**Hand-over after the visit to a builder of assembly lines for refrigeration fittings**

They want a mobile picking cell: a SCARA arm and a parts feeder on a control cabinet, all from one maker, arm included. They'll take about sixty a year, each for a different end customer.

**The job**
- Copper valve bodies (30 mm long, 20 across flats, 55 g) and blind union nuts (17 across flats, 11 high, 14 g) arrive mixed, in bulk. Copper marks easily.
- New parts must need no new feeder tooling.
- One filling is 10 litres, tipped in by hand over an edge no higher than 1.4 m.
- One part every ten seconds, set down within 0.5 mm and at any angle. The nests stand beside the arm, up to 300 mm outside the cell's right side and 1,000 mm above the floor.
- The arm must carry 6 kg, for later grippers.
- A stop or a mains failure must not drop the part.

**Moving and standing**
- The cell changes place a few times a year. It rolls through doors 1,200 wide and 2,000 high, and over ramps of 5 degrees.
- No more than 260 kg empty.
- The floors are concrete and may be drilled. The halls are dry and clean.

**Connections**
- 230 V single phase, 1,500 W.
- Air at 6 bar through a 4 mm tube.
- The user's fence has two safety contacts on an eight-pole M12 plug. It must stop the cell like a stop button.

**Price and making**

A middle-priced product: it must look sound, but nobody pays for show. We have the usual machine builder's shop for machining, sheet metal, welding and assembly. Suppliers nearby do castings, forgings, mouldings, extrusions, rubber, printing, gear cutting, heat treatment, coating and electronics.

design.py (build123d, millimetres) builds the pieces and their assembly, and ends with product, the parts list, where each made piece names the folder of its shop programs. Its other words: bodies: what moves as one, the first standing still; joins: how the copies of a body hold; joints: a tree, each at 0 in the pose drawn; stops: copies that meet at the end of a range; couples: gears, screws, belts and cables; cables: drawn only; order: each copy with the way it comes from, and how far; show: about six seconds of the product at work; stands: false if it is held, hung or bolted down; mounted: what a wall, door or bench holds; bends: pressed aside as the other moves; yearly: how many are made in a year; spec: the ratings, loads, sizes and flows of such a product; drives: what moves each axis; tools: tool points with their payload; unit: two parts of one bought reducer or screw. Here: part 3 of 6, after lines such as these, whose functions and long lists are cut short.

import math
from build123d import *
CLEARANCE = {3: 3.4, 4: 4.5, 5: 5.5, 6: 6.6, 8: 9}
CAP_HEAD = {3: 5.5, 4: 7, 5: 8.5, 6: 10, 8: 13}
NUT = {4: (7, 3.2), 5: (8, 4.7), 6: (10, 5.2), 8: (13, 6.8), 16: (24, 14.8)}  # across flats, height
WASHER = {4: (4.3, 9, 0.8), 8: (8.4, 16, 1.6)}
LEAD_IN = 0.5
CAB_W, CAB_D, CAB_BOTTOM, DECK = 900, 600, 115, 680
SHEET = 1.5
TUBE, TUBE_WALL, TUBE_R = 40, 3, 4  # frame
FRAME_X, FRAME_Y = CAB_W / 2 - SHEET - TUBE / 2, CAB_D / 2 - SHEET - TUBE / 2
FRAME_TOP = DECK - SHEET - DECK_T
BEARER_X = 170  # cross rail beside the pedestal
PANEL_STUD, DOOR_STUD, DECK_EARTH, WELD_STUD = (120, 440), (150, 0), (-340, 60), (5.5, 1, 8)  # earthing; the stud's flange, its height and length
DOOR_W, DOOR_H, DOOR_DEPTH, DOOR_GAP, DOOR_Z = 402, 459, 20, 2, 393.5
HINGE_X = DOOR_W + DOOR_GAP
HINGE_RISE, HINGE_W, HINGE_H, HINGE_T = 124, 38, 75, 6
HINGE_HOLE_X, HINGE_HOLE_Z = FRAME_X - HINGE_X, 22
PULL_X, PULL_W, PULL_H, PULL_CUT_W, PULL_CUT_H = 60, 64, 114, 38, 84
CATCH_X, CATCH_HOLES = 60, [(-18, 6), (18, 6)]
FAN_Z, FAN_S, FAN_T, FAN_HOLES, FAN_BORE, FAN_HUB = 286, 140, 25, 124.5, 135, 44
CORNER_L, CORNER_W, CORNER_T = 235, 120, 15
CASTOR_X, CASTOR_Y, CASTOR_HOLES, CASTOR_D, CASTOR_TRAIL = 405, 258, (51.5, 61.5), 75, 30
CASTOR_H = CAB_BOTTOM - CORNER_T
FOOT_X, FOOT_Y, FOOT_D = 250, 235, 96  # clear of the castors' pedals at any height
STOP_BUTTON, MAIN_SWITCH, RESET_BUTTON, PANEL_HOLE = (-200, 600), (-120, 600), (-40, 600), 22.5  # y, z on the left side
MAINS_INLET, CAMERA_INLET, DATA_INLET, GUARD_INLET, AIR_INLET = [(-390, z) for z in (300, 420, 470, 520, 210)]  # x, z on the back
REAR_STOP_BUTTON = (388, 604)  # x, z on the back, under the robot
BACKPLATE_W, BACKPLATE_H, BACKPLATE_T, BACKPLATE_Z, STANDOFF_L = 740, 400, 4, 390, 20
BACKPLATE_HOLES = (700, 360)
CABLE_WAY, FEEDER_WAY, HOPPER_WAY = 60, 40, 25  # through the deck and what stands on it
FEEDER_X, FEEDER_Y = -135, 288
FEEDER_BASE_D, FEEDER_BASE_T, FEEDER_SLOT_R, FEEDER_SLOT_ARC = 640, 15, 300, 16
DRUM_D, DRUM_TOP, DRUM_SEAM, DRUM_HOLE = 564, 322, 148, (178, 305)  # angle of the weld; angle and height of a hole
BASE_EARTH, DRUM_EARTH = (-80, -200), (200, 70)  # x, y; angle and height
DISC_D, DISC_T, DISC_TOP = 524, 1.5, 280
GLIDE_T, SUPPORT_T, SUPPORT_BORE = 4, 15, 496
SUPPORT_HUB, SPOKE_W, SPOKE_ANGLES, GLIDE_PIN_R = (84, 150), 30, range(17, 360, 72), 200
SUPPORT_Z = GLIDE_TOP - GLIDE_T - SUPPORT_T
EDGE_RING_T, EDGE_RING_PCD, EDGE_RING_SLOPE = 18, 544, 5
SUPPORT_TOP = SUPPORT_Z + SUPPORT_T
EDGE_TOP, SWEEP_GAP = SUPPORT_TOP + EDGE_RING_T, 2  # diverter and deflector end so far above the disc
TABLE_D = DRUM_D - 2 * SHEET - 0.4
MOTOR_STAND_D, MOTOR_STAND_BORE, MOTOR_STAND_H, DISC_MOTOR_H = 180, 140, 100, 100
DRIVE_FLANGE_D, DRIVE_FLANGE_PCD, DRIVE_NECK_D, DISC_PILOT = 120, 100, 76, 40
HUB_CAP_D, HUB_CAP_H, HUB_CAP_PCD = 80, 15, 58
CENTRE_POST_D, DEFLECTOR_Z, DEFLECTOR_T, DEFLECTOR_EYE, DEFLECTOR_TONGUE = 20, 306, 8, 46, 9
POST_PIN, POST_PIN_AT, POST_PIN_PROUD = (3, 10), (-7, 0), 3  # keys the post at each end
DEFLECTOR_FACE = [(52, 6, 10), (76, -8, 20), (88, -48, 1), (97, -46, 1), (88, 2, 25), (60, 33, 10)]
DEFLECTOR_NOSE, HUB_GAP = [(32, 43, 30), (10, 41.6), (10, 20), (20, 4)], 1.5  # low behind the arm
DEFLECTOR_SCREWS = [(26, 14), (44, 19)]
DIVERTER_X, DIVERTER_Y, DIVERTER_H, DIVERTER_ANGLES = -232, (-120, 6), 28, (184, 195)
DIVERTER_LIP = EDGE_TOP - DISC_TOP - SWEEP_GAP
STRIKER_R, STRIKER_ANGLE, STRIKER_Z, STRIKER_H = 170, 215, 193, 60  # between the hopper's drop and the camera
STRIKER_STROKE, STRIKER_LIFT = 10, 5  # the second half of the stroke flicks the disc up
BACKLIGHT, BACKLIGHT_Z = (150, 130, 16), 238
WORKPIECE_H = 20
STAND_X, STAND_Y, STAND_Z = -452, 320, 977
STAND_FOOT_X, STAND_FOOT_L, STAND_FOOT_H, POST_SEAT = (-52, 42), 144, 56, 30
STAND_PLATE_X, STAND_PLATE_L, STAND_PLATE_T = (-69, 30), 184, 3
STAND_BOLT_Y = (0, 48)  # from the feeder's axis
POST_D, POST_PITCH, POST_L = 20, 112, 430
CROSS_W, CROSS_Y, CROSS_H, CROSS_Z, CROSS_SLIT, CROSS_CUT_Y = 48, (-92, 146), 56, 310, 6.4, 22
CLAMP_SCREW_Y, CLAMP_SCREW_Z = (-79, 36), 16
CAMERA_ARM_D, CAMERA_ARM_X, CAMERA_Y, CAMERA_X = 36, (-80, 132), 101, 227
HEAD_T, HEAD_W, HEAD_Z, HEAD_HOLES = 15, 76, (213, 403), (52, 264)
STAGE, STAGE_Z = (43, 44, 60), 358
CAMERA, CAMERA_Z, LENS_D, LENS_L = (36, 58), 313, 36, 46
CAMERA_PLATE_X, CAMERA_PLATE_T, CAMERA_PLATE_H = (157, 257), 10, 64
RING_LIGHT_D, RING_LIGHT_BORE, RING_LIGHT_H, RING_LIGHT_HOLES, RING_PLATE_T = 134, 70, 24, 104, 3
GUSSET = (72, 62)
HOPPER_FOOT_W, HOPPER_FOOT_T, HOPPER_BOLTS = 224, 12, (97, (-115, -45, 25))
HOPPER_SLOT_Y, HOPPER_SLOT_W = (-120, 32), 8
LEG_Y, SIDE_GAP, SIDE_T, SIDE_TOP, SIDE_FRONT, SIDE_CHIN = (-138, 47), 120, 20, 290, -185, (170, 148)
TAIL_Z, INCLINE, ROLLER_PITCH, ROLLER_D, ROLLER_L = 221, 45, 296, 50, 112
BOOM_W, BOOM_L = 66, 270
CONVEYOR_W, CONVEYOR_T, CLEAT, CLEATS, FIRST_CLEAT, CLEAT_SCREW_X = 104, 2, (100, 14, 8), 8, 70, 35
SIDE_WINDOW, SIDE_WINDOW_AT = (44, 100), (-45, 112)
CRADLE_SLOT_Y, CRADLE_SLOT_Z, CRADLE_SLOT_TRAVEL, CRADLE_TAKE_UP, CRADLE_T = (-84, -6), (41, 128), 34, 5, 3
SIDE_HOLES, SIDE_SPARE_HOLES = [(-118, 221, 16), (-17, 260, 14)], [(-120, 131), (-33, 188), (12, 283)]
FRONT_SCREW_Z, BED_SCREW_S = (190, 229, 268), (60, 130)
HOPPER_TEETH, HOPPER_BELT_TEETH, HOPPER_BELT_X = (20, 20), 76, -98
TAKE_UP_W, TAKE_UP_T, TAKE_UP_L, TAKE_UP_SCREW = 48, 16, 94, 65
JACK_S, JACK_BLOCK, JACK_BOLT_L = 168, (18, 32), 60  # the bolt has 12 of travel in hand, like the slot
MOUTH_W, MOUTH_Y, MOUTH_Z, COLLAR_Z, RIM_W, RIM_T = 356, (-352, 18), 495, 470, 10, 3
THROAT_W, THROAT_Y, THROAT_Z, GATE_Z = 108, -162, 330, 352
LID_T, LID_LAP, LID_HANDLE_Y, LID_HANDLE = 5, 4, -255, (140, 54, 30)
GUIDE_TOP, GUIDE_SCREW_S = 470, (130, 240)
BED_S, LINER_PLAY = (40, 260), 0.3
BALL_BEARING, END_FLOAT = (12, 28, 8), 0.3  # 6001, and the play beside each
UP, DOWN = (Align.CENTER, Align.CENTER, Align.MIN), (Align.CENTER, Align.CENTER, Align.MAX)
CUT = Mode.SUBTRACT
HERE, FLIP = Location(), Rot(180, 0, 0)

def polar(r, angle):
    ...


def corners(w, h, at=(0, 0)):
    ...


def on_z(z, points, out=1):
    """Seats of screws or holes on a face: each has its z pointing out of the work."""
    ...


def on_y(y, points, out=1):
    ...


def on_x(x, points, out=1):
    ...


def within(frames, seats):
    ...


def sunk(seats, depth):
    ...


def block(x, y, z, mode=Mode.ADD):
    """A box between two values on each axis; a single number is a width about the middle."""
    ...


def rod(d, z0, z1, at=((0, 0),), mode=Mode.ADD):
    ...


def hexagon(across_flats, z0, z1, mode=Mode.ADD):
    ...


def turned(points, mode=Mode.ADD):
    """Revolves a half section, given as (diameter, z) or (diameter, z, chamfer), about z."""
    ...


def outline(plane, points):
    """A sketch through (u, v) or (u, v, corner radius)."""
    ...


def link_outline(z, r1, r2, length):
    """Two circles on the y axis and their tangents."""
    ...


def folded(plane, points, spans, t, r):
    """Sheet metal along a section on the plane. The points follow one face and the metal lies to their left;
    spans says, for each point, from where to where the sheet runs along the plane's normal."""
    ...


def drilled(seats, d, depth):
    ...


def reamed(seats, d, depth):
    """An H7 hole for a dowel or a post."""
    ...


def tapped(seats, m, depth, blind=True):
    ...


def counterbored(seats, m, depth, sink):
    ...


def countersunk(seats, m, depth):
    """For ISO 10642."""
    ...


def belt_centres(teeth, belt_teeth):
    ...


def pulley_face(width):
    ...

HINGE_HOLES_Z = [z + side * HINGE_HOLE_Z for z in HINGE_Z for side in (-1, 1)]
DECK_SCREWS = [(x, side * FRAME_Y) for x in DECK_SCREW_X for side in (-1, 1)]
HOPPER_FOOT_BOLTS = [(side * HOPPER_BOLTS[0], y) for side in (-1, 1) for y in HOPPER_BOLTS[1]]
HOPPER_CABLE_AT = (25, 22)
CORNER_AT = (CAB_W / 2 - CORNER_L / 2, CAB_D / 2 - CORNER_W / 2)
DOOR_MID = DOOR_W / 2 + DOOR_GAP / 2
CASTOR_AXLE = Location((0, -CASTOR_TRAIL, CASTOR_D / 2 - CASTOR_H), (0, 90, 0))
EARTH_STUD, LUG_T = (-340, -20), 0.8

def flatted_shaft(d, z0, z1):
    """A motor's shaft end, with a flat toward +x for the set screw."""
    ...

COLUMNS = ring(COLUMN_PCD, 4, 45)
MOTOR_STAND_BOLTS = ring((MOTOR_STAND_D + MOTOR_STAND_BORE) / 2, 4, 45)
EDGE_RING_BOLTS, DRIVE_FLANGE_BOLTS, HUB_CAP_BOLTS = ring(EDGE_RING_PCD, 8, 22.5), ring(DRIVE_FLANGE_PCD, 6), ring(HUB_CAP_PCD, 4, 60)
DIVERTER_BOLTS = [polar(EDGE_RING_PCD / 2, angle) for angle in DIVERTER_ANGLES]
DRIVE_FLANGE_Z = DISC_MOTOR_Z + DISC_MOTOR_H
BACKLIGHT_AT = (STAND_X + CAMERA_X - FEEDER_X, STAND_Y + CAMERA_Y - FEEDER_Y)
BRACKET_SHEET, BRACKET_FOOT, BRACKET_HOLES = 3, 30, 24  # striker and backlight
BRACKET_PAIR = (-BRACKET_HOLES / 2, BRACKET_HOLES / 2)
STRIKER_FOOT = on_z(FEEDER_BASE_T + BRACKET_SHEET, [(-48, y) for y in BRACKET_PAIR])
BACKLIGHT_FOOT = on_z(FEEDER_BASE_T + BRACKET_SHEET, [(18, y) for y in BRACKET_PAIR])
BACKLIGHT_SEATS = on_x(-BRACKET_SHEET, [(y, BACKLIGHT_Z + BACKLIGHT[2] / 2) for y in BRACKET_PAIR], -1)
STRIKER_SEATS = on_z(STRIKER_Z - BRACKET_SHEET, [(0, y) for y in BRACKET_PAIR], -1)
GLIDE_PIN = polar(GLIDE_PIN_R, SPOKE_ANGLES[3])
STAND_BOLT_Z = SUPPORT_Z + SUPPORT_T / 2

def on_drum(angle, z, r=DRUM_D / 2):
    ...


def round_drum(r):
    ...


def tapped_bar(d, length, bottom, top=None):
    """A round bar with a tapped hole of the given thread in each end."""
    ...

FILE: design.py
def make_motor_stand():
    with BuildPart() as stand:
        turned([(MOTOR_STAND_BORE - 4, 0), (MOTOR_STAND_D, 0, 1), (MOTOR_STAND_D, MOTOR_STAND_H, 1), (MOTOR_STAND_BORE, MOTOR_STAND_H, LEAD_IN),
                (MOTOR_STAND_BORE, MOTOR_STAND_H - 6), (MOTOR_STAND_BORE - 4, MOTOR_STAND_H - 6)])
        tapped(on_z(0, MOTOR_STAND_BOLTS, -1), 8, 18)
        tapped(on_z(MOTOR_STAND_H, MOTOR_STAND_BOLTS), 8, 18)
    return stand.part


def make_disc_motor_case():
    pilot, top = MOTOR_STAND_BORE - 0.05, DISC_MOTOR_H - 10.5
    with BuildPart() as case:
        turned([(60.1, -4), (pilot, -4, LEAD_IN), (pilot, 0), (MOTOR_STAND_D, 0), (MOTOR_STAND_D, 12), (140, 12), (140, top), (60.1, top), (60.1, 70.05), (100.1, 70.05), (100.1, 19.95), (60.1, 19.95)])
        block(20, (-78, 0), (24, 44))
        turned([(0, 19.95), (100.1, 19.95), (100.1, 70.05), (0, 70.05)], CUT)
        drilled(on_z(12, MOTOR_STAND_BOLTS), CLEARANCE[8], 12)
    return case.part


def make_disc_motor_rotor():
    table = DISC_MOTOR_H - 10
    with BuildPart() as rotor:
        turned([(DISC_PILOT, 0), (60, 0), (60, 20), (100, 20), (100, 70), (60, 70), (60, table), (130, table), (130, DISC_MOTOR_H), (DISC_PILOT, DISC_MOTOR_H)])
        drilled(on_z(DISC_MOTOR_H, DRIVE_FLANGE_BOLTS), 6, 10)
    return rotor.part


def make_drive_flange():
    top, pilot = DISC_TOP - DISC_T - DRIVE_FLANGE_Z, DISC_PILOT - 0.03
    with BuildPart() as flange:
        turned([(24, -3), (pilot, -3, LEAD_IN), (pilot, 0), (DRIVE_FLANGE_D, 0), (DRIVE_FLANGE_D, 12, 1), (DRIVE_NECK_D, 12), (DRIVE_NECK_D, top), (pilot, top), (pilot, top + DISC_T + 3, LEAD_IN), (24, top + DISC_T + 3)])
        drilled(on_z(12, DRIVE_FLANGE_BOLTS), CLEARANCE[6], 12)
        tapped(on_z(top, HUB_CAP_BOLTS), 5, 15.5)
    return flange.part


def make_disc():
    """Thin enough for the striker to flick it up; the glide plate carries it."""
    with BuildPart() as disc:
        rod(DISC_D, 0, DISC_T)
        Hole(DISC_PILOT / 2 + 0.15)
        drilled(on_z(DISC_T, HUB_CAP_BOLTS), CLEARANCE[5], DISC_T)
    return disc.part


def make_hub_cap():
    with BuildPart() as cap:
        turned([(DISC_PILOT + 0.1, 0, LEAD_IN), (HUB_CAP_D, 0), (HUB_CAP_D, HUB_CAP_H, 1), (CENTRE_POST_D + 2, HUB_CAP_H), (CENTRE_POST_D + 2, 4), (DISC_PILOT + 0.1, 4)])
        countersunk(on_z(HUB_CAP_H, HUB_CAP_BOLTS), 5, HUB_CAP_H)
    return cap.part


def make_support_ring():
    """A wheel whose spokes carry the glide plate; striker and backlight work between them."""
    top = SUPPORT_TOP
    with BuildPart() as support:
        with BuildSketch(Plane.XY.offset(SUPPORT_Z)):
            Circle(TABLE_D / 2)
            Circle(SUPPORT_BORE / 2, mode=CUT)
            Circle(SUPPORT_HUB[1] / 2)
            for angle in SPOKE_ANGLES:
                Rectangle(SUPPORT_BORE / 2 + 5, SPOKE_W, angle, (Align.MIN, Align.CENTER))
            Circle(SUPPORT_HUB[0] / 2, mode=CUT)
        extrude(amount=SUPPORT_T)
        tapped(on_z(top, [GLIDE_PIN]), 3, 7)
        countersunk(on_z(top, COLUMNS), 8, SUPPORT_T)
        drilled(on_z(top, EDGE_RING_BOLTS), CLEARANCE[5], SUPPORT_T)
        tapped(on_x(-TABLE_D / 2, [(y, STAND_BOLT_Z) for y in STAND_BOLT_Y], -1), 8, 20)
    return support.part


def make_glide_plate():
    """Lies in the edge ring, keyed by a screw's head, and lifts out to open the drum"""
    with BuildPart() as plate:
        with BuildSketch():
            Circle(DISC_D / 2 + 0.5)
            Circle(SUPPORT_HUB[0] / 2, mode=CUT)
            with Locations(polar(STRIKER_R, STRIKER_ANGLE)):
                Circle(14, mode=CUT)
            with Locations(BACKLIGHT_AT):
                RectangleRounded(BACKLIGHT[0] - 20, BACKLIGHT[1] - 20, 10, mode=CUT)
        extrude(amount=-GLIDE_T)
        drilled(on_z(0, [GLIDE_PIN]), CAP_HEAD[3] + 1.5, GLIDE_T)
    return plate.part


def make_edge_ring():
    with BuildPart() as edge:
        turned([(DISC_D + 2, SUPPORT_TOP), (TABLE_D, SUPPORT_TOP), (TABLE_D, EDGE_TOP), (DISC_D + 2, EDGE_TOP, EDGE_RING_SLOPE)])
        tapped(on_z(SUPPORT_TOP, EDGE_RING_BOLTS, -1), 5, 11.5)
        tapped(on_z(EDGE_TOP, DIVERTER_BOLTS), 4, 10.5)
        tapped(round_drum(TABLE_D / 2), 4, 9.5)
    return edge.part


def make_drum():
    with BuildPart() as drum:
        rod(DRUM_D, FEEDER_BASE_T, DRUM_TOP)
        Hole(DRUM_D / 2 - SHEET)
        with Locations(Rot(0, 0, DRUM_SEAM)):  # the dressed weld
            for x in (DRUM_D / 2, DRUM_D / 2 - SHEET):
                with Locations((x, 0, 0)):
                    Box(0.4, 2, DRUM_TOP, align=UP, mode=CUT)
        drilled([*round_drum(DRUM_D / 2), on_drum(*DRUM_EARTH), on_drum(*DRUM_HOLE)], CLEARANCE[4], 2 * SHEET)
        drilled([Rot(0, 0, -math.degrees(math.asin(2 * y / DRUM_D))) * on_x(-DRUM_D / 2, [(0, STAND_BOLT_Z)], -1)[0] for y in STAND_BOLT_Y], 10, 2 * SHEET)
    return drum.part


def make_diverter():
    """Stands on the edge ring; its lip reaches down to the disc and pushes parts off the rim."""
    with BuildPart() as diverter:
        for d, start, height in ((TABLE_D - 1, DIVERTER_Y[0], DIVERTER_H), (DISC_D, DIVERTER_Y[0] + 4, -DIVERTER_LIP)):
            with BuildSketch() as segment:
                Circle(d / 2)
                with Locations((DIVERTER_X, start)):
                    Rectangle(d, DIVERTER_Y[1] - start, align=(Align.MAX, Align.MIN), mode=Mode.INTERSECT)
                fillet(segment.vertices(), 1)
            extrude(amount=height)
        counterbored(on_z(DIVERTER_H, DIVERTER_BOLTS), 4, DIVERTER_H, DIVERTER_H - 16)
    return diverter.part


def make_deflector_arm():
    with BuildPart() as arm:
        extrude(link_outline(0, DEFLECTOR_EYE / 2, 13, 50).rotate(Axis.Z, -67), amount=DEFLECTOR_T)
        counterbored(on_z(DEFLECTOR_T, [(0, 0)]), 6, DEFLECTOR_T, DEFLECTOR_T / 2)
        countersunk(on_z(DEFLECTOR_T, DEFLECTOR_SCREWS), 4, DEFLECTOR_T)
        drilled(on_z(0, [POST_PIN_AT], -1), POST_PIN[0] + 0.1, POST_PIN_PROUD + 0.3)
    return arm.part


def make_deflector_blade():
    """Its top on z = 0: a tongue over the hub, and a blade that reaches down to the disc. Its nose lies close round the hub, and peels parts off it."""
    tongue, bottom = -DEFLECTOR_TONGUE, DISC_TOP + SWEEP_GAP - DEFLECTOR_Z
    with BuildPart() as blade:
        extrude(outline(Plane.XY.offset(bottom), DEFLECTOR_FACE + DEFLECTOR_NOSE), amount=tongue - bottom)
        rod(HUB_CAP_D + 2 * HUB_GAP, bottom, tongue, mode=CUT)
        extrude(outline(Plane.XY, [(20, 4, 3), *DEFLECTOR_FACE, (17, 24, 3)]), amount=tongue)
        tapped(on_z(0, DEFLECTOR_SCREWS[:1]), 4, DEFLECTOR_TONGUE, blind=False)
        tapped(on_z(0, DEFLECTOR_SCREWS[1:]), 4, 10)
    return blade.part

def make_striker_bracket():
    back, foot, shelf = -30, FEEDER_BASE_T, STRIKER_Z - BRACKET_SHEET
    with BuildPart() as bracket:
        folded(Plane.XZ, [(back - BRACKET_FOOT, foot), (back, foot), (back, shelf), (24, shelf)], [(-24, 24)] * 4, BRACKET_SHEET, BRACKET_SHEET)
        drilled(STRIKER_FOOT, CLEARANCE[5], BRACKET_SHEET)
        drilled(STRIKER_SEATS, CLEARANCE[4], BRACKET_SHEET)
    return bracket.part


STRIKER_TIP = DISC_TOP - DISC_T + STRIKER_LIFT - STRIKER_STROKE - STRIKER_Z
ARMATURE_TOP = 40


def make_striker_frame():
    """The armature ends its stroke on the pole."""
    pole = ARMATURE_TOP + STRIKER_STROKE
    with BuildPart() as frame:
        turned([(0, 0), (44, 0), (44, STRIKER_H, 1), (12.1, STRIKER_H), (12.1, pole), (16.1, pole), (16.1, 14), (0, 14)])
        drilled(on_z(0, [(0, y) for y in BRACKET_PAIR], -1), 4, 9)
    return frame.part


def make_striker_plunger():
    with BuildPart() as plunger:
        turned([(0, 16), (16, 16), (16, ARMATURE_TOP), (12, ARMATURE_TOP), (12, STRIKER_H), (18, STRIKER_H), (18, STRIKER_TIP, 3), (0, STRIKER_TIP)])
    return plunger.part


def make_backlight_bracket():
    with BuildPart() as bracket:
        folded(Plane.XZ, [(-BRACKET_SHEET, BACKLIGHT_Z + BACKLIGHT[2]), (-BRACKET_SHEET, FEEDER_BASE_T), (BRACKET_FOOT, FEEDER_BASE_T)], [(-22, 22)] * 3, BRACKET_SHEET, BRACKET_SHEET)
        drilled(BACKLIGHT_FOOT, CLEARANCE[5], BRACKET_SHEET)
        drilled(BACKLIGHT_SEATS, CLEARANCE[4], BRACKET_SHEET)
    return bracket.part


BACKLIGHT_HOLES = [seat for side in (-1, 1) for seat in on_x(side * BACKLIGHT[0] / 2, [(y, BACKLIGHT[2] / 2) for y in BRACKET_PAIR], side)]


def make_backlight():
    with BuildPart() as light:
        Box(*BACKLIGHT, align=UP)
        block(BACKLIGHT[0] - 20, BACKLIGHT[1] - 20, (BACKLIGHT[2] - 1, BACKLIGHT[2]), CUT)
        drilled(BACKLIGHT_HOLES, 4, 9)
    return light.part


def make_valve_body():
    """A workpiece, lying along x on the flat of its hexagon."""
    middle = WORKPIECE_H / 2
    with BuildPart() as body:
        with Locations(Location((0, 0, middle), (0, 90, 0))):
            rod(19, -9, 9)
            rod(12, -15, 15)
        with BuildSketch(Plane.YZ):
            with Locations((0, middle)):
                RegularPolygon(middle, 6, major_radius=False)
        extrude(amount=7, both=True)
        drilled(on_x(15, [(0, middle)]), 7, 30)
    return body.part


def make_union_nut():
    """A workpiece: a blind nut, lying on its mouth."""
    with BuildPart() as nut:
        hexagon(17, 0, 11)
        rod(12, 0, 9, mode=CUT)
    return nut.part


# ---------------------------------------------------------------- camera stand

POSTS = [(0, -POST_PITCH / 2), (0, POST_PITCH / 2)]
DRUM_AT = (FEEDER_X - STAND_X, FEEDER_Y - STAND_Y)
STAND_BOLTS = [(DRUM_AT[1] + y, DECK + STAND_BOLT_Z - STAND_Z) for y in STAND_BOLT_Y]
STAND_BOLT_SINK = 44
SPLITTER_SCREWS = [(0, -16), (0, 16)]
CLAMP_SCREWS = [(y, side * CLAMP_SCREW_Z) for y in CLAMP_SCREW_Y for side in (-1, 1)]
CAMERA_ARM_SCREWS = [(0, -9), (0, 9)]
HEAD_X = CAMERA_ARM_X[1]
STAGE_X = HEAD_X + HEAD_T
STAGE_BACK = CAMERA_Y + CAMERA[0] / 2
STAGE_FOOT = [(STAGE_BACK - STAGE[1] / 2, STAGE_Z + dz) for dz in (-18, 18)]
STAGE_SIDE = [(STAGE_X + STAGE[0] / 2 + 4, STAGE_Z + dz) for dz in (-8, 8)]
CAMERA_SCREWS = [(CAMERA_X + dx, STAGE_Z - 12) for dx in (-10, 10)]
GUSSET_SCREWS = [(HEAD_X + HEAD_T / 2, HEAD_Z[0] + dz) for dz in (14, 40)]
RING_LIGHT_SCREWS = [(0, -RING_LIGHT_HOLES / 2), (0, RING_LIGHT_HOLES / 2)]


def make_stand_foot():
    with BuildPart() as foot:
        block(STAND_FOOT_X, STAND_FOOT_L, (-STAND_FOOT_H, 0))
        rod(DRUM_D, -STAND_FOOT_H, 0, [DRUM_AT], CUT)
        reamed(on_z(0, POSTS), POST_D, POST_SEAT)
        counterbored(on_z(-STAND_FOOT_H, POSTS, -1), 8, STAND_FOOT_H - POST_SEAT, 10)
        counterbored(on_x(STAND_FOOT_X[0], STAND_BOLTS, -1), 8, STAND_FOOT_X[1] - STAND_FOOT_X[0], STAND_BOLT_SINK)
        tapped(on_z(0, SPLITTER_SCREWS), 4, 10)
    return foot.part


def make_stand_plate():
    with BuildPart() as plate:
        block(STAND_PLATE_X, STAND_PLATE_L, (0, STAND_PLATE_T))
        fillet(plate.edges().filter_by(Axis.Z), 2)
        drilled(on_z(STAND_PLATE_T, POSTS), POST_D + 0.6, STAND_PLATE_T)
        drilled(on_z(STAND_PLATE_T, SPLITTER_SCREWS), CLEARANCE[4], STAND_PLATE_T)
    return plate.part


def make_splitter_box():
    with BuildPart() as box:
        block(42, 48, (0, 13))
        block((-30, -21), 22, (0, 10))
        counterbored(on_z(13, SPLITTER_SCREWS), 4, 13, 4.5)
    return box.part


def make_camera_post():
    return tapped_bar(POST_D - 0.03, POST_L, 8, 8)


def make_cross_block():
    """Its middle on z = 0. Each post is pinched by a slit; two set screws hold the camera arm."""
    near, far, half = POSTS[0][1], POSTS[1][1], CROSS_SLIT / 2
    with BuildPart() as cross:
        block(CROSS_W, CROSS_Y, CROSS_H)
        fillet(cross.edges().filter_by(Axis.Z), 5)
        rod(POST_D, -CROSS_H, CROSS_H, POSTS, CUT)
        block(CROSS_SLIT, (CROSS_Y[0], near), CROSS_H, CUT)
        extrude(outline(Plane.XY, [(-half, far), (-half, CROSS_CUT_Y - half, half + 0.1), (CROSS_W, CROSS_CUT_Y - half), (CROSS_W, CROSS_CUT_Y + half), (half, CROSS_CUT_Y + half), (half, far)]), amount=CROSS_H, both=True, mode=CUT)
        with Locations(*on_x(0, [(CAMERA_Y, 0)])):
            Cylinder(CAMERA_ARM_D / 2, CROSS_W, mode=CUT)
        counterbored(on_x(CROSS_W / 2, CLAMP_SCREWS), 5, CROSS_W / 2 - half, 8)
        tapped(on_x(-CROSS_W / 2, CLAMP_SCREWS, -1), 5, CROSS_W / 2 - half, blind=False)
        tapped(on_y(CROSS_Y[1], [(-12, 0), (12, 0)]), 8, CROSS_Y[1] - CAMERA_Y - CAMERA_ARM_D / 2 + 1, blind=False)
    return cross.part


def make_camera_arm():
    """Along z, its head end on z = 0."""
    length = CAMERA_ARM_X[1] - CAMERA_ARM_X[0]
    with BuildPart() as arm:
        turned([(0, -length), (CAMERA_ARM_D - 0.05, -length, 1), (CAMERA_ARM_D - 0.05, 0, LEAD_IN), (0, 0)])
        tapped(on_z(0, [(z, y) for y, z in CAMERA_ARM_SCREWS]), 6, 17)
    return arm.part


def make_head_plate():
    with BuildPart() as plate:
        block((HEAD_X, STAGE_X), (CAMERA_Y - HEAD_W / 2, CAMERA_Y + HEAD_W / 2), HEAD_Z)
        countersunk(within(Pos(0, CAMERA_Y, CROSS_Z), on_x(STAGE_X, CAMERA_ARM_SCREWS)), 6, HEAD_T)
        counterbored(on_x(HEAD_X, STAGE_FOOT, -1), 4, HEAD_T, 5)
        tapped(on_x(STAGE_X, [(CAMERA_Y + side * HEAD_HOLES[0] / 2, HEAD_HOLES[1]) for side in (-1, 1)]), 4, 8)
        for side in (-1, 1):
            tapped(on_y(CAMERA_Y + side * HEAD_W / 2, GUSSET_SCREWS, side), 4, 9)
    return plate.part


def make_focus_stage():
    """A dovetail stage, locked after focusing."""
    with BuildPart() as stage:
        block((STAGE_X, STAGE_X + STAGE[0]), (STAGE_BACK - STAGE[1], STAGE_BACK), (STAGE_Z - STAGE[2] / 2, STAGE_Z + STAGE[2] / 2))
        block((STAGE_X + 15, STAGE_X + 17), (STAGE_BACK - STAGE[1], STAGE_BACK - STAGE[1] + 8), (STAGE_Z - STAGE[2], STAGE_Z + STAGE[2]), CUT)
        with Locations(*on_y(STAGE_BACK - STAGE[1], [(STAGE_X + 7, STAGE_Z + dz) for dz in (-15, 15)], -1)):
            Cylinder(5, 8, align=UP)
        drilled(on_x(STAGE_X, STAGE_FOOT, -1), 4, 9)
        drilled(on_y(STAGE_BACK, STAGE_SIDE), 4, 9)
    return stage.part


def make_camera_plate():
    with BuildPart() as plate:
        block(CAMERA_PLATE_X, (STAGE_BACK, STAGE_BACK + CAMERA_PLATE_T), (STAGE_Z - CAMERA_PLATE_H / 2, STAGE_Z + CAMERA_PLATE_H / 2))
        fillet(plate.edges().filter_by(Axis.Y), 3)
        drilled(on_y(STAGE_BACK + CAMERA_PLATE_T, STAGE_SIDE), CLEARANCE[4], CAMERA_PLATE_T)
        drilled(on_y(STAGE_BACK + CAMERA_PLATE_T, CAMERA_SCREWS), CLEARANCE[3], CAMERA_PLATE_T)
    return plate.part


CAMERA_HOLES = on_y(CAMERA[0] / 2, [(x - CAMERA_X, z - CAMERA_Z) for x, z in CAMERA_SCREWS])


def make_camera():
    with BuildPart() as camera:
        block(CAMERA[0], CAMERA[0], (0, CAMERA[1]))
        fillet(camera.edges().filter_by(Axis.Z), 3)
        rod(25.4, 0, 6, mode=CUT)  # C-mount, 1 inch x 32
        drilled(CAMERA_HOLES, 3, 8)
    return camera.part


def make_lens():
    with BuildPart() as lens:
        turned([(0, 4), (25.4, 4), (25.4, 0), (LENS_D - 2, 0), (LENS_D - 2, -8), (LENS_D, -8), (LENS_D, -LENS_L, 1), (LENS_D - 6, -LENS_L), (LENS_D - 10, 4 - LENS_L), (0, 3 - LENS_L)])
    return lens.part


def make_ring_plate():
    """About the camera's axis, its top on z = 0."""
    back, neck, r = HEAD_X - CAMERA_X, HEAD_W / 2 + RING_PLATE_T + 3, RING_LIGHT_D / 2 + 3
    half = [(back, -neck), (-55, -neck), (-28, -r, 5), (28, -r, 5), (r, -28, 5)]
    with BuildPart() as plate:
        extrude(outline(Plane.XY, half + [(x, -y, *rest) for x, y, *rest in half[::-1]]), amount=-RING_PLATE_T)
        with BuildSketch():
            Circle(RING_LIGHT_BORE / 2)
            with Locations(*RING_LIGHT_SCREWS):
                SlotOverall(24, CLEARANCE[4], rotation=90)
        extrude(amount=-RING_PLATE_T, mode=CUT)
    return plate.part


def make_gusset():
    """Its square corner at the origin, on the xy plane."""
    with BuildPart() as gusset:
        extrude(outline(Plane.XY, [(0, 0), (GUSSET[0], 0), (GUSSET[0], 3), (10, GUSSET[1]), (0, GUSSET[1])]), amount=RING_PLATE_T)
        drilled(on_z(RING_PLATE_T, [(x - HEAD_X, z - HEAD_Z[0]) for x, z in GUSSET_SCREWS]), CLEARANCE[4], RING_PLATE_T)
    return gusset.part


def make_ring_light():
    with BuildPart() as light:
        turned([(RING_LIGHT_BORE, 0), (RING_LIGHT_D, 0, 1), (RING_LIGHT_D, -RING_LIGHT_H, 1), (RING_LIGHT_D - 8, -RING_LIGHT_H), (RING_LIGHT_BORE + 6, 8 - RING_LIGHT_H), (RING_LIGHT_BORE, 8 - RING_LIGHT_H)])
        drilled(on_z(0, RING_LIGHT_SCREWS), 4, 9)
    return light.part


# ---------------------------------------------------------------- hopper

BOOM = Location((0, 0, TAIL_Z), (INCLINE, 0, 0))  # y runs up the belt
SIDE_IN, SIDE_OUT = SIDE_GAP / 2, SIDE_GAP / 2 + SIDE_T
CONVEYOR_R = (ROLLER_D + CONVEYOR_T) / 2
CONVEYOR_HALF = ROLLER_PITCH + math.pi * CONVEYOR_R
LEG_SCREW_Y = (-110, 20)
BED_Z = (ROLLER_D / 2 - 10.2, ROLLER_D / 2 - 0.2)
FUNNEL_SCREW_Y = (-166, -91, -16)
FLANGE_X = SIDE_IN + SIDE_T / 2
JACK_SCREWS = [(JACK_S, -10), (JACK_S, 10)]
CRADLE_SCREWS = [(y, z + CRADLE_TAKE_UP) for y in CRADLE_SLOT_Y for z in CRADLE_SLOT_Z]
HOPPER_MOTOR_AT = (SIDE_WINDOW_AT[0], TAIL_Z - math.sqrt(belt_centres(HOPPER_TEETH, HOPPER_BELT_TEETH) ** 2 - SIDE_WINDOW_AT[0] ** 2))
DRIVE_LEAN = math.degrees(math.atan2(-HOPPER_MOTOR_AT[0], TAIL_Z - HOPPER_MOTOR_AT[1]))
GUARD = Location((-SIDE_OUT, *HOPPER_MOTOR_AT), (90 - DRIVE_LEAN, -90, 0))  # y runs from the motor to the tail roller
GUARD_EARS = [(side * 33, belt_centres(HOPPER_TEETH, HOPPER_BELT_TEETH) - 8) for side in (-1, 1)]
GEARBOX_SCREWS = corners(40, 40)


def on_boom(s, n):
    spot = (BOOM * Pos(0, s, n)).position
    return spot.Y, spot.Z


def along_boom(y, z):
    spot = (BOOM.inverse() * Pos(0, y, z)).position
    return spot.Y, spot.Z


BED_SCREWS = [on_boom(s, sum(BED_Z) / 2) for s in BED_SCREW_S]
GUIDE_PEAK, GUIDE_ROOT = along_boom(MOUTH_Y[1] + SHEET + 0.5, GUIDE_TOP), BOOM_W / 2 + 10
GUIDE_START, GUIDE_END = [GUIDE_PEAK[0] + side * (GUIDE_PEAK[1] - GUIDE_ROOT) for side in (-1, 1)]


def make_hopper_foot():
    with BuildPart() as foot:
        block(HOPPER_FOOT_W, LEG_Y, (0, HOPPER_FOOT_T))
        fillet(foot.edges().filter_by(Axis.Z), 15)
        with BuildSketch():
            with Locations((0, sum(HOPPER_SLOT_Y) / 2)):
                SlotCenterToCenter(HOPPER_SLOT_Y[1] - HOPPER_SLOT_Y[0], HOPPER_SLOT_W, rotation=90)
        extrude(amount=HOPPER_FOOT_T, mode=CUT)
        drilled(on_z(HOPPER_FOOT_T, [HOPPER_CABLE_AT]), HOPPER_WAY, HOPPER_FOOT_T)
        counterbored(on_z(HOPPER_FOOT_T, HOPPER_FOOT_BOLTS), 6, HOPPER_FOOT_T, 6.5)
        countersunk(on_z(0, [(side * FLANGE_X, y) for side in (-1, 1) for y in LEG_SCREW_Y], -1), 8, HOPPER_FOOT_T)
    return foot.part


def side_plate(side):
    """The right plate for side 1, and its mirror image."""
    inside, outside = side * SIDE_IN, side * SIDE_OUT
    lift = BOOM_W / 2 / math.cos(math.radians(INCLINE))
    slope = math.tan(math.radians(INCLINE))
    profile = [(LEG_Y[0], HOPPER_FOOT_T), (LEG_Y[1], HOPPER_FOOT_T), (LEG_Y[1], TAIL_Z - lift + LEG_Y[1] * slope, 10), on_boom(BOOM_L, -BOOM_W / 2), on_boom(BOOM_L, BOOM_W / 2),
               ((SIDE_TOP - TAIL_Z - lift) / slope, SIDE_TOP), (SIDE_FRONT, SIDE_TOP), (SIDE_FRONT, SIDE_CHIN[0]), (LEG_Y[0], SIDE_CHIN[1])]
    slots = [(y, z + CRADLE_SLOT_TRAVEL / 2) for y in CRADLE_SLOT_Y for z in CRADLE_SLOT_Z]
    with BuildPart() as plate:
        extrude(outline(Plane.YZ.offset(inside), profile), amount=side * SIDE_T)
        with BuildSketch(Plane.YZ.offset(inside)):
            with Locations(SIDE_WINDOW_AT):
                SlotOverall(SIDE_WINDOW[1], SIDE_WINDOW[0], rotation=90)
            with Locations(*slots):
                SlotCenterToCenter(CRADLE_SLOT_TRAVEL, CLEARANCE[6], rotation=90)
        extrude(amount=side * SIDE_T, mode=CUT)
        with BuildSketch(Plane.YZ.offset(outside)):
            with Locations(*slots):
                SlotCenterToCenter(CRADLE_SLOT_TRAVEL, 12, rotation=90)
        extrude(amount=-side * 7, mode=CUT)
        with Locations(*on_x(inside, [(0, TAIL_Z)], -side)):
            Cylinder(BALL_BEARING[1] / 2, BALL_BEARING[2] + END_FLOAT, align=DOWN, mode=CUT)
        for y, z, d in [*SIDE_HOLES, (0, TAIL_Z, 19)]:
            drilled(on_x(outside, [(y, z)], side), d, SIDE_T)
        counterbored(on_x(outside, [(SIDE_FRONT + SIDE_T / 2, z) for z in FRONT_SCREW_Z] + BED_SCREWS, side), 5, SIDE_T, 5.5)
        tapped(on_x(outside, [on_boom(ROLLER_PITCH - TAKE_UP_SCREW, 0)], side), 8, SIDE_T, blind=False)
        tapped(on_x(outside, [*[on_boom(*p) for p in JACK_SCREWS], *SIDE_SPARE_HOLES], side), 4, 10)
        if side < 0:
            tapped(within(GUARD, on_z(0, GUARD_EARS)), 4, 10)
        tapped(on_z(HOPPER_FOOT_T, [(side * FLANGE_X, y) for y in LEG_SCREW_Y], -1), 8, 21)
        tapped(on_z(SIDE_TOP, [(side * FLANGE_X, y) for y in FUNNEL_SCREW_Y]), 4, 9)
        tapped(within(BOOM, on_z(BOOM_W / 2, [(side * FLANGE_X, s) for s in GUIDE_SCREW_S])), 4, 9)
    return plate.part


def make_right_side_plate():
    return side_plate(1)


def make_left_side_plate():
    return side_plate(-1)


def make_front_plate():
    with BuildPart() as plate:
        block(SIDE_GAP, (SIDE_FRONT, SIDE_FRONT + SIDE_T), (SIDE_CHIN[0], SIDE_TOP))
        for side in (-1, 1):
            tapped(on_x(side * SIDE_IN, [(SIDE_FRONT + SIDE_T / 2, z) for z in FRONT_SCREW_Z], side), 5, 12)
    return plate.part


def make_belt_bed():
    with BuildPart() as bed:
        block(THROAT_W, BED_S, BED_Z)
        for side in (-1, 1):
            tapped(on_x(side * THROAT_W / 2, [(s, sum(BED_Z) / 2) for s in BED_SCREW_S], side), 5, 12)
    return bed.part


def make_well_liner():
    """Clamped between side plate and bed. It makes the well flush with the funnel's throat and the guides, and shuts the side plate's holes"""
    t, top, edge, front, back = SIDE_IN - THROAT_W / 2, SIDE_TOP - LINER_PLAY, BOOM_W / 2 - LINER_PLAY, SIDE_FRONT + SIDE_T + 1, MOUTH_Y[1] + LINER_PLAY
    ear = GUIDE_START - 2 * LINER_PLAY
    peak = on_boom(ear, edge)[1] + on_boom(ear, edge)[0] - back
    profile = [(front, top), (front, top - 10), (-20, TAIL_Z - 11), on_boom(0, 10), on_boom(BED_S[1], 10), on_boom(BED_S[1], edge), on_boom(ear, edge), (back, peak), (back, top)]
    with BuildPart() as liner:
        extrude(outline(Plane.YZ, profile), amount=t)
        with Locations(*on_x(0, [(0, TAIL_Z)])):
            Cylinder(ROLLER_D / 2 + CONVEYOR_T + 1, t, align=UP, mode=CUT)
        drilled(on_x(t, BED_SCREWS), CLEARANCE[5], t)
    return liner.part


def make_motor_cradle():
    front, back, span = -97, 10, (CRADLE_SCREWS[0][1] - 11, CRADLE_SCREWS[1][1] + 12)
    with BuildPart() as cradle:
        folded(Plane.XY, [(-SIDE_IN, back), (-SIDE_IN, front), (SIDE_IN, front), (SIDE_IN, CRADLE_SLOT_Y[1] + 7)], [span] * 4, CRADLE_T, CRADLE_T)
        with BuildSketch(Plane.YZ.offset(-SIDE_IN)):
            with Locations((back, HOPPER_MOTOR_AT[1])):
                SlotCenterToCenter(2 * (back - HOPPER_MOTOR_AT[0]), 22)
        extrude(amount=CRADLE_T, mode=CUT)
        countersunk(within(Pos(0, *HOPPER_MOTOR_AT), on_x(-SIDE_IN, GEARBOX_SCREWS, -1)), 4, CRADLE_T)
        for side in (-1, 1):
            drilled(on_x(side * SIDE_IN, CRADLE_SCREWS, side), CLEARANCE[6], CRADLE_T)
    return cradle.part


GEAR_MOTOR_FACE = CRADLE_T - SIDE_IN
SHAFT_END = HOPPER_BELT_X - pulley_face(15)


def make_gear_motor_case():
    """Worm gear motor: its face on z = 0, the shaft toward -z and the motor along +y."""
    with BuildPart() as case:
        block(60, 60, (0, 44))
        block((-44, 0), 60, (8, 44))
        with Locations(*on_y(30, [(-28, 42)])):
            Cylinder(27, 138, align=UP)
        fillet(case.edges().sort_by(Axis.Y)[-1], 6)
        rod(21.5, -CRADLE_T, 0)
        turned([(0, -CRADLE_T), (12.1, -CRADLE_T), (12.1, 11.95), (40.5, 11.95), (40.5, 28.05), (0, 28.05)], CUT)
        drilled(on_z(0, GEARBOX_SCREWS, -1), 4, 10)
    return case.part


def make_gear_motor_shaft():
    with BuildPart() as shaft:
        flatted_shaft(12, SHAFT_END - GEAR_MOTOR_FACE, -CRADLE_T - 2)
        rod(12, -CRADLE_T - 2, 12)
        rod(40, 12, 28)
    return shaft.part


ROLLER_RIM = [(ROLLER_D, CONVEYOR_W / 2 + 0.2), (ROLLER_D + 2 * CONVEYOR_T, CONVEYOR_W / 2 + 0.2), (ROLLER_D + 2 * CONVEYOR_T, ROLLER_L / 2)]  # it guides the belt
ROLLER_FACE = [(d, -z) for d, z in ROLLER_RIM[::-1]] + ROLLER_RIM


def make_tail_roller():
    """Along z, driven at -z."""
    journal, half, end = BALL_BEARING[0], ROLLER_L / 2, SIDE_IN + BALL_BEARING[2]
    with BuildPart() as roller:
        turned([(0, SHAFT_END), (journal - 0.02, SHAFT_END, LEAD_IN), (journal - 0.02, -end - 2), (journal + 0.01, -end - 1), (journal + 0.01, -SIDE_IN), (16, -SIDE_IN), (16, -half), *ROLLER_FACE,
                (16, half), (16, SIDE_IN), (journal + 0.01, SIDE_IN), (journal + 0.01, end + 1, LEAD_IN), (0, end + 1)])
        block((journal / 2 - 0.5, journal), journal, (SHAFT_END, -SIDE_OUT + 2), CUT)
    return roller.part


def make_head_roller():
    half, seat, bore = ROLLER_L / 2, ROLLER_L / 2 - BALL_BEARING[2], BALL_BEARING[1]
    with BuildPart() as roller:
        turned([(bore, -half, LEAD_IN), *ROLLER_FACE, (bore, half, LEAD_IN), (bore, seat), (22, seat), (22, -seat), (bore, -seat)])
    return roller.part


AXLE_SEAT = 4


def make_head_axle():
    return tapped_bar(BALL_BEARING[0] - 0.02, 2 * (SIDE_OUT + AXLE_SEAT), 6, 6)


def make_axle_spacer():
    length = SIDE_OUT - ROLLER_L / 2 - END_FLOAT
    with BuildPart() as spacer:
        turned([(12.2, 0), (16, 0), (16, length), (12.2, length)])
    return spacer.part


def make_take_up_plate():
    """About the head roller's axis, its inner face on z = 0 and its tail toward -y."""
    r = TAKE_UP_W / 2
    with BuildPart() as plate:
        with BuildSketch():
            Circle(r)
            with Locations((0, -TAKE_UP_L / 2)):
                Rectangle(TAKE_UP_W, TAKE_UP_L)
            with Locations((0, -TAKE_UP_SCREW + 8)):
                SlotCenterToCenter(40, CLEARANCE[8], rotation=90, mode=CUT)
        extrude(amount=TAKE_UP_T)
        reamed(on_z(0, [(0, 0)], -1), BALL_BEARING[0], AXLE_SEAT)
        drilled(on_z(TAKE_UP_T, [(0, 0)]), CLEARANCE[6], TAKE_UP_T - AXLE_SEAT)
    return plate.part


def make_jack_block():
    with BuildPart() as jack:
        block(JACK_BLOCK[1], JACK_BLOCK[0], (0, TAKE_UP_T))
        counterbored(on_z(TAKE_UP_T, [(n, 0) for _, n in JACK_SCREWS]), 4, TAKE_UP_T, 4.5)
        tapped(on_y(-JACK_BLOCK[0] / 2, [(0, TAKE_UP_T / 2)], -1), 6, JACK_BLOCK[0], blind=False)
    return jack.part


def round_conveyor(s):
    """A seat in the middle of the belt's thickness, s along it from the tail roller."""
    lap, s = divmod(s, CONVEYOR_HALF)
    run = Location((0, ROLLER_PITCH, 0), (180, 0, 0)) if lap else HERE
    return run * Pos(0, min(s, ROLLER_PITCH)) * Rot(-math.degrees(max(s - ROLLER_PITCH, 0) / CONVEYOR_R), 0, 0) * Pos(0, 0, CONVEYOR_R)


def make_conveyor_belt():
    with BuildPart() as belt:
        with BuildSketch(Plane.YZ):
            with Locations((ROLLER_PITCH / 2, 0)):
                SlotCenterToCenter(ROLLER_PITCH, ROLLER_D + 2 * CONVEYOR_T)
                SlotCenterToCenter(ROLLER_PITCH, ROLLER_D, mode=CUT)
        extrude(amount=CONVEYOR_W / 2, both=True)
        with Locations(*[round_conveyor(FIRST_CLEAT + 2 * CONVEYOR_HALF * k / CLEATS) for k in range(CLEATS)]):
            Box(*CLEAT[:2], CLEAT[2] + CONVEYOR_T / 2, align=UP)
            rod(6, CLEAT[2], CLEAT[2] + CONVEYOR_T, [(-CLEAT_SCREW_X, 0), (CLEAT_SCREW_X, 0)], CUT)  # the cleats' sunk screws
    return belt.part


def make_belt_guard():
    span = belt_centres(HOPPER_TEETH, HOPPER_BELT_TEETH)
    with BuildPart() as guard:
        for inset, mode in ((0, Mode.ADD), (2.5, CUT)):
            with BuildSketch():
                with Locations((0, span / 2)):
                    SlotCenterToCenter(span, 52 - 2 * inset, rotation=90)
            extrude(amount=34 - inset, mode=mode)
            if not inset:
                fillet(guard.edges().group_by(Axis.Z)[-1], 3)
                with BuildSketch():
                    with Locations((0, GUARD_EARS[0][1])):
                        SlotCenterToCenter(2 * GUARD_EARS[1][0], 14)
                extrude(amount=3)
        drilled(on_z(3, GUARD_EARS), CLEARANCE[4], 3)
    return guard.part


SEAM = 0.15  # left at the funnel's corners, for the weld


def funnel_side(side):
    mouth, throat = side * MOUTH_W / 2, side * THROAT_W / 2
    section = [(mouth, MOUTH_Z), (mouth, COLLAR_Z), (throat, THROAT_Z), (throat, SIDE_TOP), (side * SIDE_OUT, SIDE_TOP)]
    spans = [(-MOUTH_Y[1], -y - gap) for y, gap in ((MOUTH_Y[0], SEAM), (MOUTH_Y[0], 1), (THROAT_Y, SEAM), (THROAT_Y, SEAM), (THROAT_Y, SEAM))]
    with BuildPart() as wall:
        folded(Plane.XZ, section[::side], spans[::side], SHEET, SHEET)
        block((side * SIDE_IN, side * SIDE_OUT), (SIDE_FRONT, 0), (SIDE_TOP, SIDE_TOP + SHEET))
        drilled(on_z(SIDE_TOP + SHEET, [(side * FLANGE_X, y) for y in FUNNEL_SCREW_Y]), CLEARANCE[4], SHEET)
    return wall.part


def make_funnel_right():
    return funnel_side(1)


def make_funnel_left():
    return funnel_side(-1)


def make_funnel_front():
    """Collar, slope, throat, and the floor that ends just clear of the cleats."""
    y, z = polar(ROLLER_D / 2 + CONVEYOR_T + CLEAT[2] + 2.5, 170)
    section = [(y, TAIL_Z + z), (THROAT_Y, SIDE_TOP + 4), (THROAT_Y, THROAT_Z), (MOUTH_Y[0], COLLAR_Z), (MOUTH_Y[0], MOUTH_Z)]
    halves = [THROAT_W / 2 - 2 * LINER_PLAY] + [THROAT_W / 2 - SEAM] * 2 + [MOUTH_W / 2 - 1, MOUTH_W / 2 - SEAM]
    with BuildPart() as wall:
        folded(Plane.YZ, section, [(-half, half) for half in halves], SHEET, SHEET)
    return wall.part


def make_funnel_back():
    """Ends above the belt, as the gate."""
    gate = THROAT_W / 2 + (GATE_Z - THROAT_Z) * (MOUTH_W - THROAT_W) / 2 / (COLLAR_Z - THROAT_Z)
    half = [(gate + 2, GATE_Z), (MOUTH_W / 2 + SHEET, COLLAR_Z), (MOUTH_W / 2 + SHEET, MOUTH_Z)]
    with BuildPart() as wall:
        extrude(outline(Plane.XZ.offset(-MOUTH_Y[1]), half + [(-x, z) for x, z in half[::-1]]), amount=-SHEET)
    return wall.part


MOUTH_L, MOUTH_MID = MOUTH_Y[1] - MOUTH_Y[0], sum(MOUTH_Y) / 2


def make_funnel_rim():
    with BuildPart() as rim:
        with BuildSketch():
            RectangleRounded(MOUTH_W + 2 * RIM_W, MOUTH_L + 2 * RIM_W, 14)
            RectangleRounded(MOUTH_W - 2, MOUTH_L - 2, 3, mode=CUT)
        extrude(amount=RIM_T)
    return rim.part


def make_lid_corner():
    """Its corner at the origin, the legs along -x and -y."""
    w = RIM_W - LID_LAP - 0.5
    with BuildPart() as corner:
        extrude(outline(Plane.XY, [(0, 0, 14), (-38, 0), (-38, -w), (-w, -w, 14 - w), (-w, -38), (0, -38)]), amount=LID_T)
    return corner.part


LID_HANDLE_FEET = [(side * LID_HANDLE[0] / 2, LID_HANDLE_Y - MOUTH_MID) for side in (-1, 1)]


def make_lid():
    with BuildPart() as lid:
        with BuildSketch():
            RectangleRounded(MOUTH_W + 2 * LID_LAP, MOUTH_L + 2 * LID_LAP, 8)
        extrude(amount=LID_T)
        drilled(on_z(LID_T, LID_HANDLE_FEET), CLEARANCE[6], LID_T)
    return lid.part


def guide(side):
    """Drawn along the boom: a wall beside the belt, and a flange on the side plate."""
    wall, seat = side * THROAT_W / 2, BOOM_W / 2
    start, end, root, peak = GUIDE_START, GUIDE_END, GUIDE_ROOT, GUIDE_PEAK
    with BuildPart() as part:
        folded(Plane.XZ, [(wall, root), (wall, seat), (side * SIDE_OUT, seat)][::side], [(-end, -start)] * 3, SHEET, SHEET)
        extrude(outline(Plane.YZ.offset(wall), [(start, root), (end, root), peak]), amount=side * SHEET)
        drilled(on_z(seat + SHEET, [(side * FLANGE_X, s) for s in GUIDE_SCREW_S]), CLEARANCE[4], SHEET)
    return part.part


def make_right_guide():
    return guide(1)


def make_left_guide():
    return guide(-1)


# ---------------------------------------------------------------- where each copy goes, in the order of assembly

PLACES, BODIES, GROUPS = {}, {"frame": []}, []
ABOVE, BELOW, FRONT, REAR, LEFT, RIGHT = (0, 0, 1), (0, 0, -1), (0, -1, 0), (0, 1, 0), (-1, 0, 0), (1, 0, 0)


def spot(frame, x=0, y=0, z=0):
    return [round(v, 3) for v in (frame * Pos(x, y, z)).position]


def heading(frame, way=ABOVE):
    return [round(v, 5) + 0 for v in (frame * Pos(way)).position - frame.position]


def copy_of(name, place, body):
    PLACES.setdefault(name, []).append(place)
    BODIES.setdefault(body, []).append(f"{name}-{len(PLACES[name])}")
    return BODIES[body][-1]


def put(name, places, way=None, body="frame", travel=100, **words):
    """One step for each way that the copies come from; without a way, each comes along its own z."""
    steps = {}
    for place in places if isinstance(places, list) else [places]:
        steps.setdefault(way or tuple(heading(place)), []).append(copy_of(name, place, body))
    return [{"put": copies, **(words or {"from": list(way), "travel": travel})} for way, copies in steps.items()]


def unit(parts, place, way=None, travel=100, last=None):
    """The parts of one bought unit, each with its body; the last may have a place of its own."""
    places = [place] * (len(parts) - 1) + [last or place]
    return [{"put": [copy_of(name, at, body) for (name, body), at in zip(parts.items(), places)], "from": list(way or heading(place)), "travel": travel}]


def screws(name, seats, body="frame", washer=None, side=None):
    """side: the way that each screw comes in from before it meets its hole."""
    travel = int(name.split("x")[-1]) + 5
    if side:
        return sum([put(name, seat, body=body, path=[[(travel + 10) * v for v in heading(seat)], [90 * v for v in side(seat)]]) for seat in seats], [])
    under = put(washer, seats, body=body, travel=10) if washer else []
    return under + put(name, sunk(seats, -WASHERS[washer][2]) if washer else seats, body=body, travel=travel)


def outward(centre):
    """Level and square to the nearest side."""
    def side(seat):
        x, y, _ = seat.position - centre.position
        return (math.copysign(1, x), 0, 0) if abs(x) > abs(y) else (0, math.copysign(1, y), 0)
    return side


def group(name, way, travel, *steps):
    """Built aside, and brought as one."""
    GROUPS.append({"group": name, "steps": sum(steps, [])})
    return [{"put": ["@" + name], "from": list(way), "travel": travel}]


def at_each(frame, z, points):
    return within(frame, on_z(z, points))


WASHERS = {"Washer M4": WASHER[4], "Washer M8": WASHER[8], "Spring washer M4": (4.1, 7.6, 0.9), "Large washer M6": (6.4, 18, 1.6),
           "Large washer M8": (8.4, 24, 2), "Thick washer M8": (8.4, 21, 4)}
UPRIGHT = (90, 0, 0)
RAIL_Z = (CAB_BOTTOM + TUBE / 2, FRAME_TOP - TUBE / 2)
BACK_PANEL, RIGHT_PANEL, LEFT_PANEL = Location((0, CAB_D / 2, 0), UPRIGHT), Plane.YZ.offset(CAB_W / 2 - SHEET).location, Plane.YZ.offset(-CAB_W / 2).location
BACKPLATE = Location((0, CAB_D / 2 - STANDOFF_L - BACKPLATE_T, BACKPLATE_Z), UPRIGHT)
FAN = RIGHT_PANEL * Pos(0, FAN_Z) * FLIP
DOORS = {door: Location((side * DOOR_MID, -CAB_D / 2, DOOR_Z), (90, 0, 90 - 90 * side)) for door, side in (("left door", -1), ("right door", 1))}
EARTH_LUG, DECK_LUG = BACKPLATE * Pos(EARTH_STUD) * Rot(0, 0, -90), Pos(*DECK_EARTH, FRAME_TOP) * FLIP
EARTH_STUDS = {"frame": LEFT_PANEL * Pos(*PANEL_STUD, SHEET) * Rot(0, 0, -90), **{door: frame * Pos(*DOOR_STUD, -SHEET) * FLIP * Rot(0, 0, 90) for door, frame in DOORS.items()}}
CASTORS = [Location((x, y, CASTOR_H), (0, 0, 0 if y > 0 else 180)) for x, y in corners(2 * CASTOR_X, 2 * CASTOR_Y)]
FEET = [Location((x, y, 0), (0, 0, 0 if y > 0 else 180)) for x, y in corners(2 * FOOT_X, 2 * FOOT_Y)]
CATCHES = [Pos(side * CATCH_X, -FRAME_Y, FRAME_TOP - TUBE) for side in (-1, 1)]
RAIL_MODULES = {"Mains terminals": (-113, (30, 60, 48)), "Circuit breaker": (-78, (36, 84, 72)), "Mains filter": (-35, (45, 90, 72)), "Contactor": (12, (45, 80, 84)),
                "Second contactor": (59, (45, 80, 84)), "Safety relay": (106, (45, 99, 112))}
SWITCHES = on_x(-CAB_W / 2, [MAIN_SWITCH, RESET_BUTTON, STOP_BUTTON], -1) + on_y(CAB_D / 2, [REAR_STOP_BUTTON])
INLETS = on_y(CAB_D / 2, [MAINS_INLET, CAMERA_INLET, DATA_INLET, GUARD_INLET, AIR_INLET])


def behind(seats, thickness):
    """Seats on the other face of a sheet."""
    return [seat * FLIP for seat in sunk(seats, thickness)]

def earthed(stud, body="frame", lug=WELD_STUD[1], **way_in):
    """The lug, spring washer and nut of a stud on bare metal."""
    return sum([put(name, stud * Pos(0, 0, z), body=body, travel=15, **way_in)
                for name, z in (("Earth lug", lug), ("Spring washer M4", lug + LUG_T), ("Nut M4", lug + LUG_T + WASHERS["Spring washer M4"][2]))], [])


def hang(door, frame):
    hinges = at_each(frame, 0, [(HINGE_X - DOOR_MID, side * HINGE_RISE) for side in (-1, 1)])
    on_door, on_frame = [at_each(hinges, HINGE_T, [(side * HINGE_HOLE_X, dy * HINGE_HOLE_Z) for dy in (-1, 1)]) for side in (-1, 1)]
    return group(door, FRONT, 100,
                 put("Door", frame, body=door),
                 put("Earth stud", EARTH_STUDS[door], body=door),
                 earthed(EARTH_STUDS[door], door),
                 put("Door pull", frame * Pos(PULL_X - DOOR_MID, 0), body=door),
                 *[unit({"Hinge leaf": "frame", "Hinge flap": door}, hinge) for hinge in hinges],
                 screws("Sunk screw M5x16", on_door, door),
                 put("Nut M5", behind(on_door, HINGE_T + SHEET), body=door)) + screws("Sunk screw M5x20", on_frame)


CABINET_STEPS = [
    put("Corner plate", [Location((x, y, CAB_BOTTOM - CORNER_T / 2), (0 if y > 0 else 180, 0 if x > 0 else 180, 0)) for x, y in corners(2 * CORNER_AT[0], 2 * CORNER_AT[1])], ABOVE),
    put("Upright", [Location((x, y, (CAB_BOTTOM + FRAME_TOP) / 2), (0, 0, 180 if y > 0 else 0)) for x, y in corners(2 * FRAME_X, 2 * FRAME_Y)], ABOVE, travel=600),
    put("Long rail", on_z(RAIL_Z[0], [(0, -FRAME_Y), (0, FRAME_Y)]), travel=600),
    put("Cross rail", on_z(RAIL_Z[0], [(-FRAME_X, 0), (FRAME_X, 0), (0, 0)]), travel=600),
    put("Floor panel", Pos(0, 0, CAB_BOTTOM + TUBE), travel=600),
    put("Long rail", on_z(RAIL_Z[1], [(0, -FRAME_Y), (0, FRAME_Y)])),
    put("Cross rail", on_z(RAIL_Z[1], [(-FRAME_X, 0), (FRAME_X, 0), (BEARER_X, 0)])),
    put("Right panel", RIGHT_PANEL, RIGHT),
    put("Left panel", LEFT_PANEL, LEFT),
    put("Earth stud", EARTH_STUDS["frame"]),
    put("Front panel", Location((0, SHEET - CAB_D / 2, 0), UPRIGHT), FRONT),
    group("back wall", REAR, 100,
          put("Back panel", BACK_PANEL),
          put("Standoff M6x20", at_each(BACK_PANEL, 0, corners(*BACKPLATE_HOLES, (0, BACKPLATE_Z))), REAR)),
    put("Rivet nut M5", on_y(-FRAME_Y - TUBE / 2, [(side * FRAME_X, z) for side in (-1, 1) for z in HINGE_HOLES_Z], -1)),
    put("Rivet nut M6", on_z(FRAME_TOP, DECK_SCREWS)),
    earthed(EARTH_STUDS["frame"]),
    *[unit({"Castor plate": "frame", "Castor fork": f"castor {k}", "Castor wheel": f"wheel {k}"}, castor, BELOW, last=castor * CASTOR_AXLE) for k, castor in enumerate(CASTORS, 1)],
    *[screws("Cap screw M8x16", within(castor, on_z(-2.5, corners(*CASTOR_HOLES), -1)), side=outward(castor)) for castor in CASTORS],
    *[group(f"foot {k}", BELOW, 100, unit({"Foot stud": "frame", "Foot pad": "frame"}, foot), put("Nut M16", foot * Pos(0, 0, CASTOR_H - NUT[16][1]))) for k, foot in enumerate(FEET, 1)],
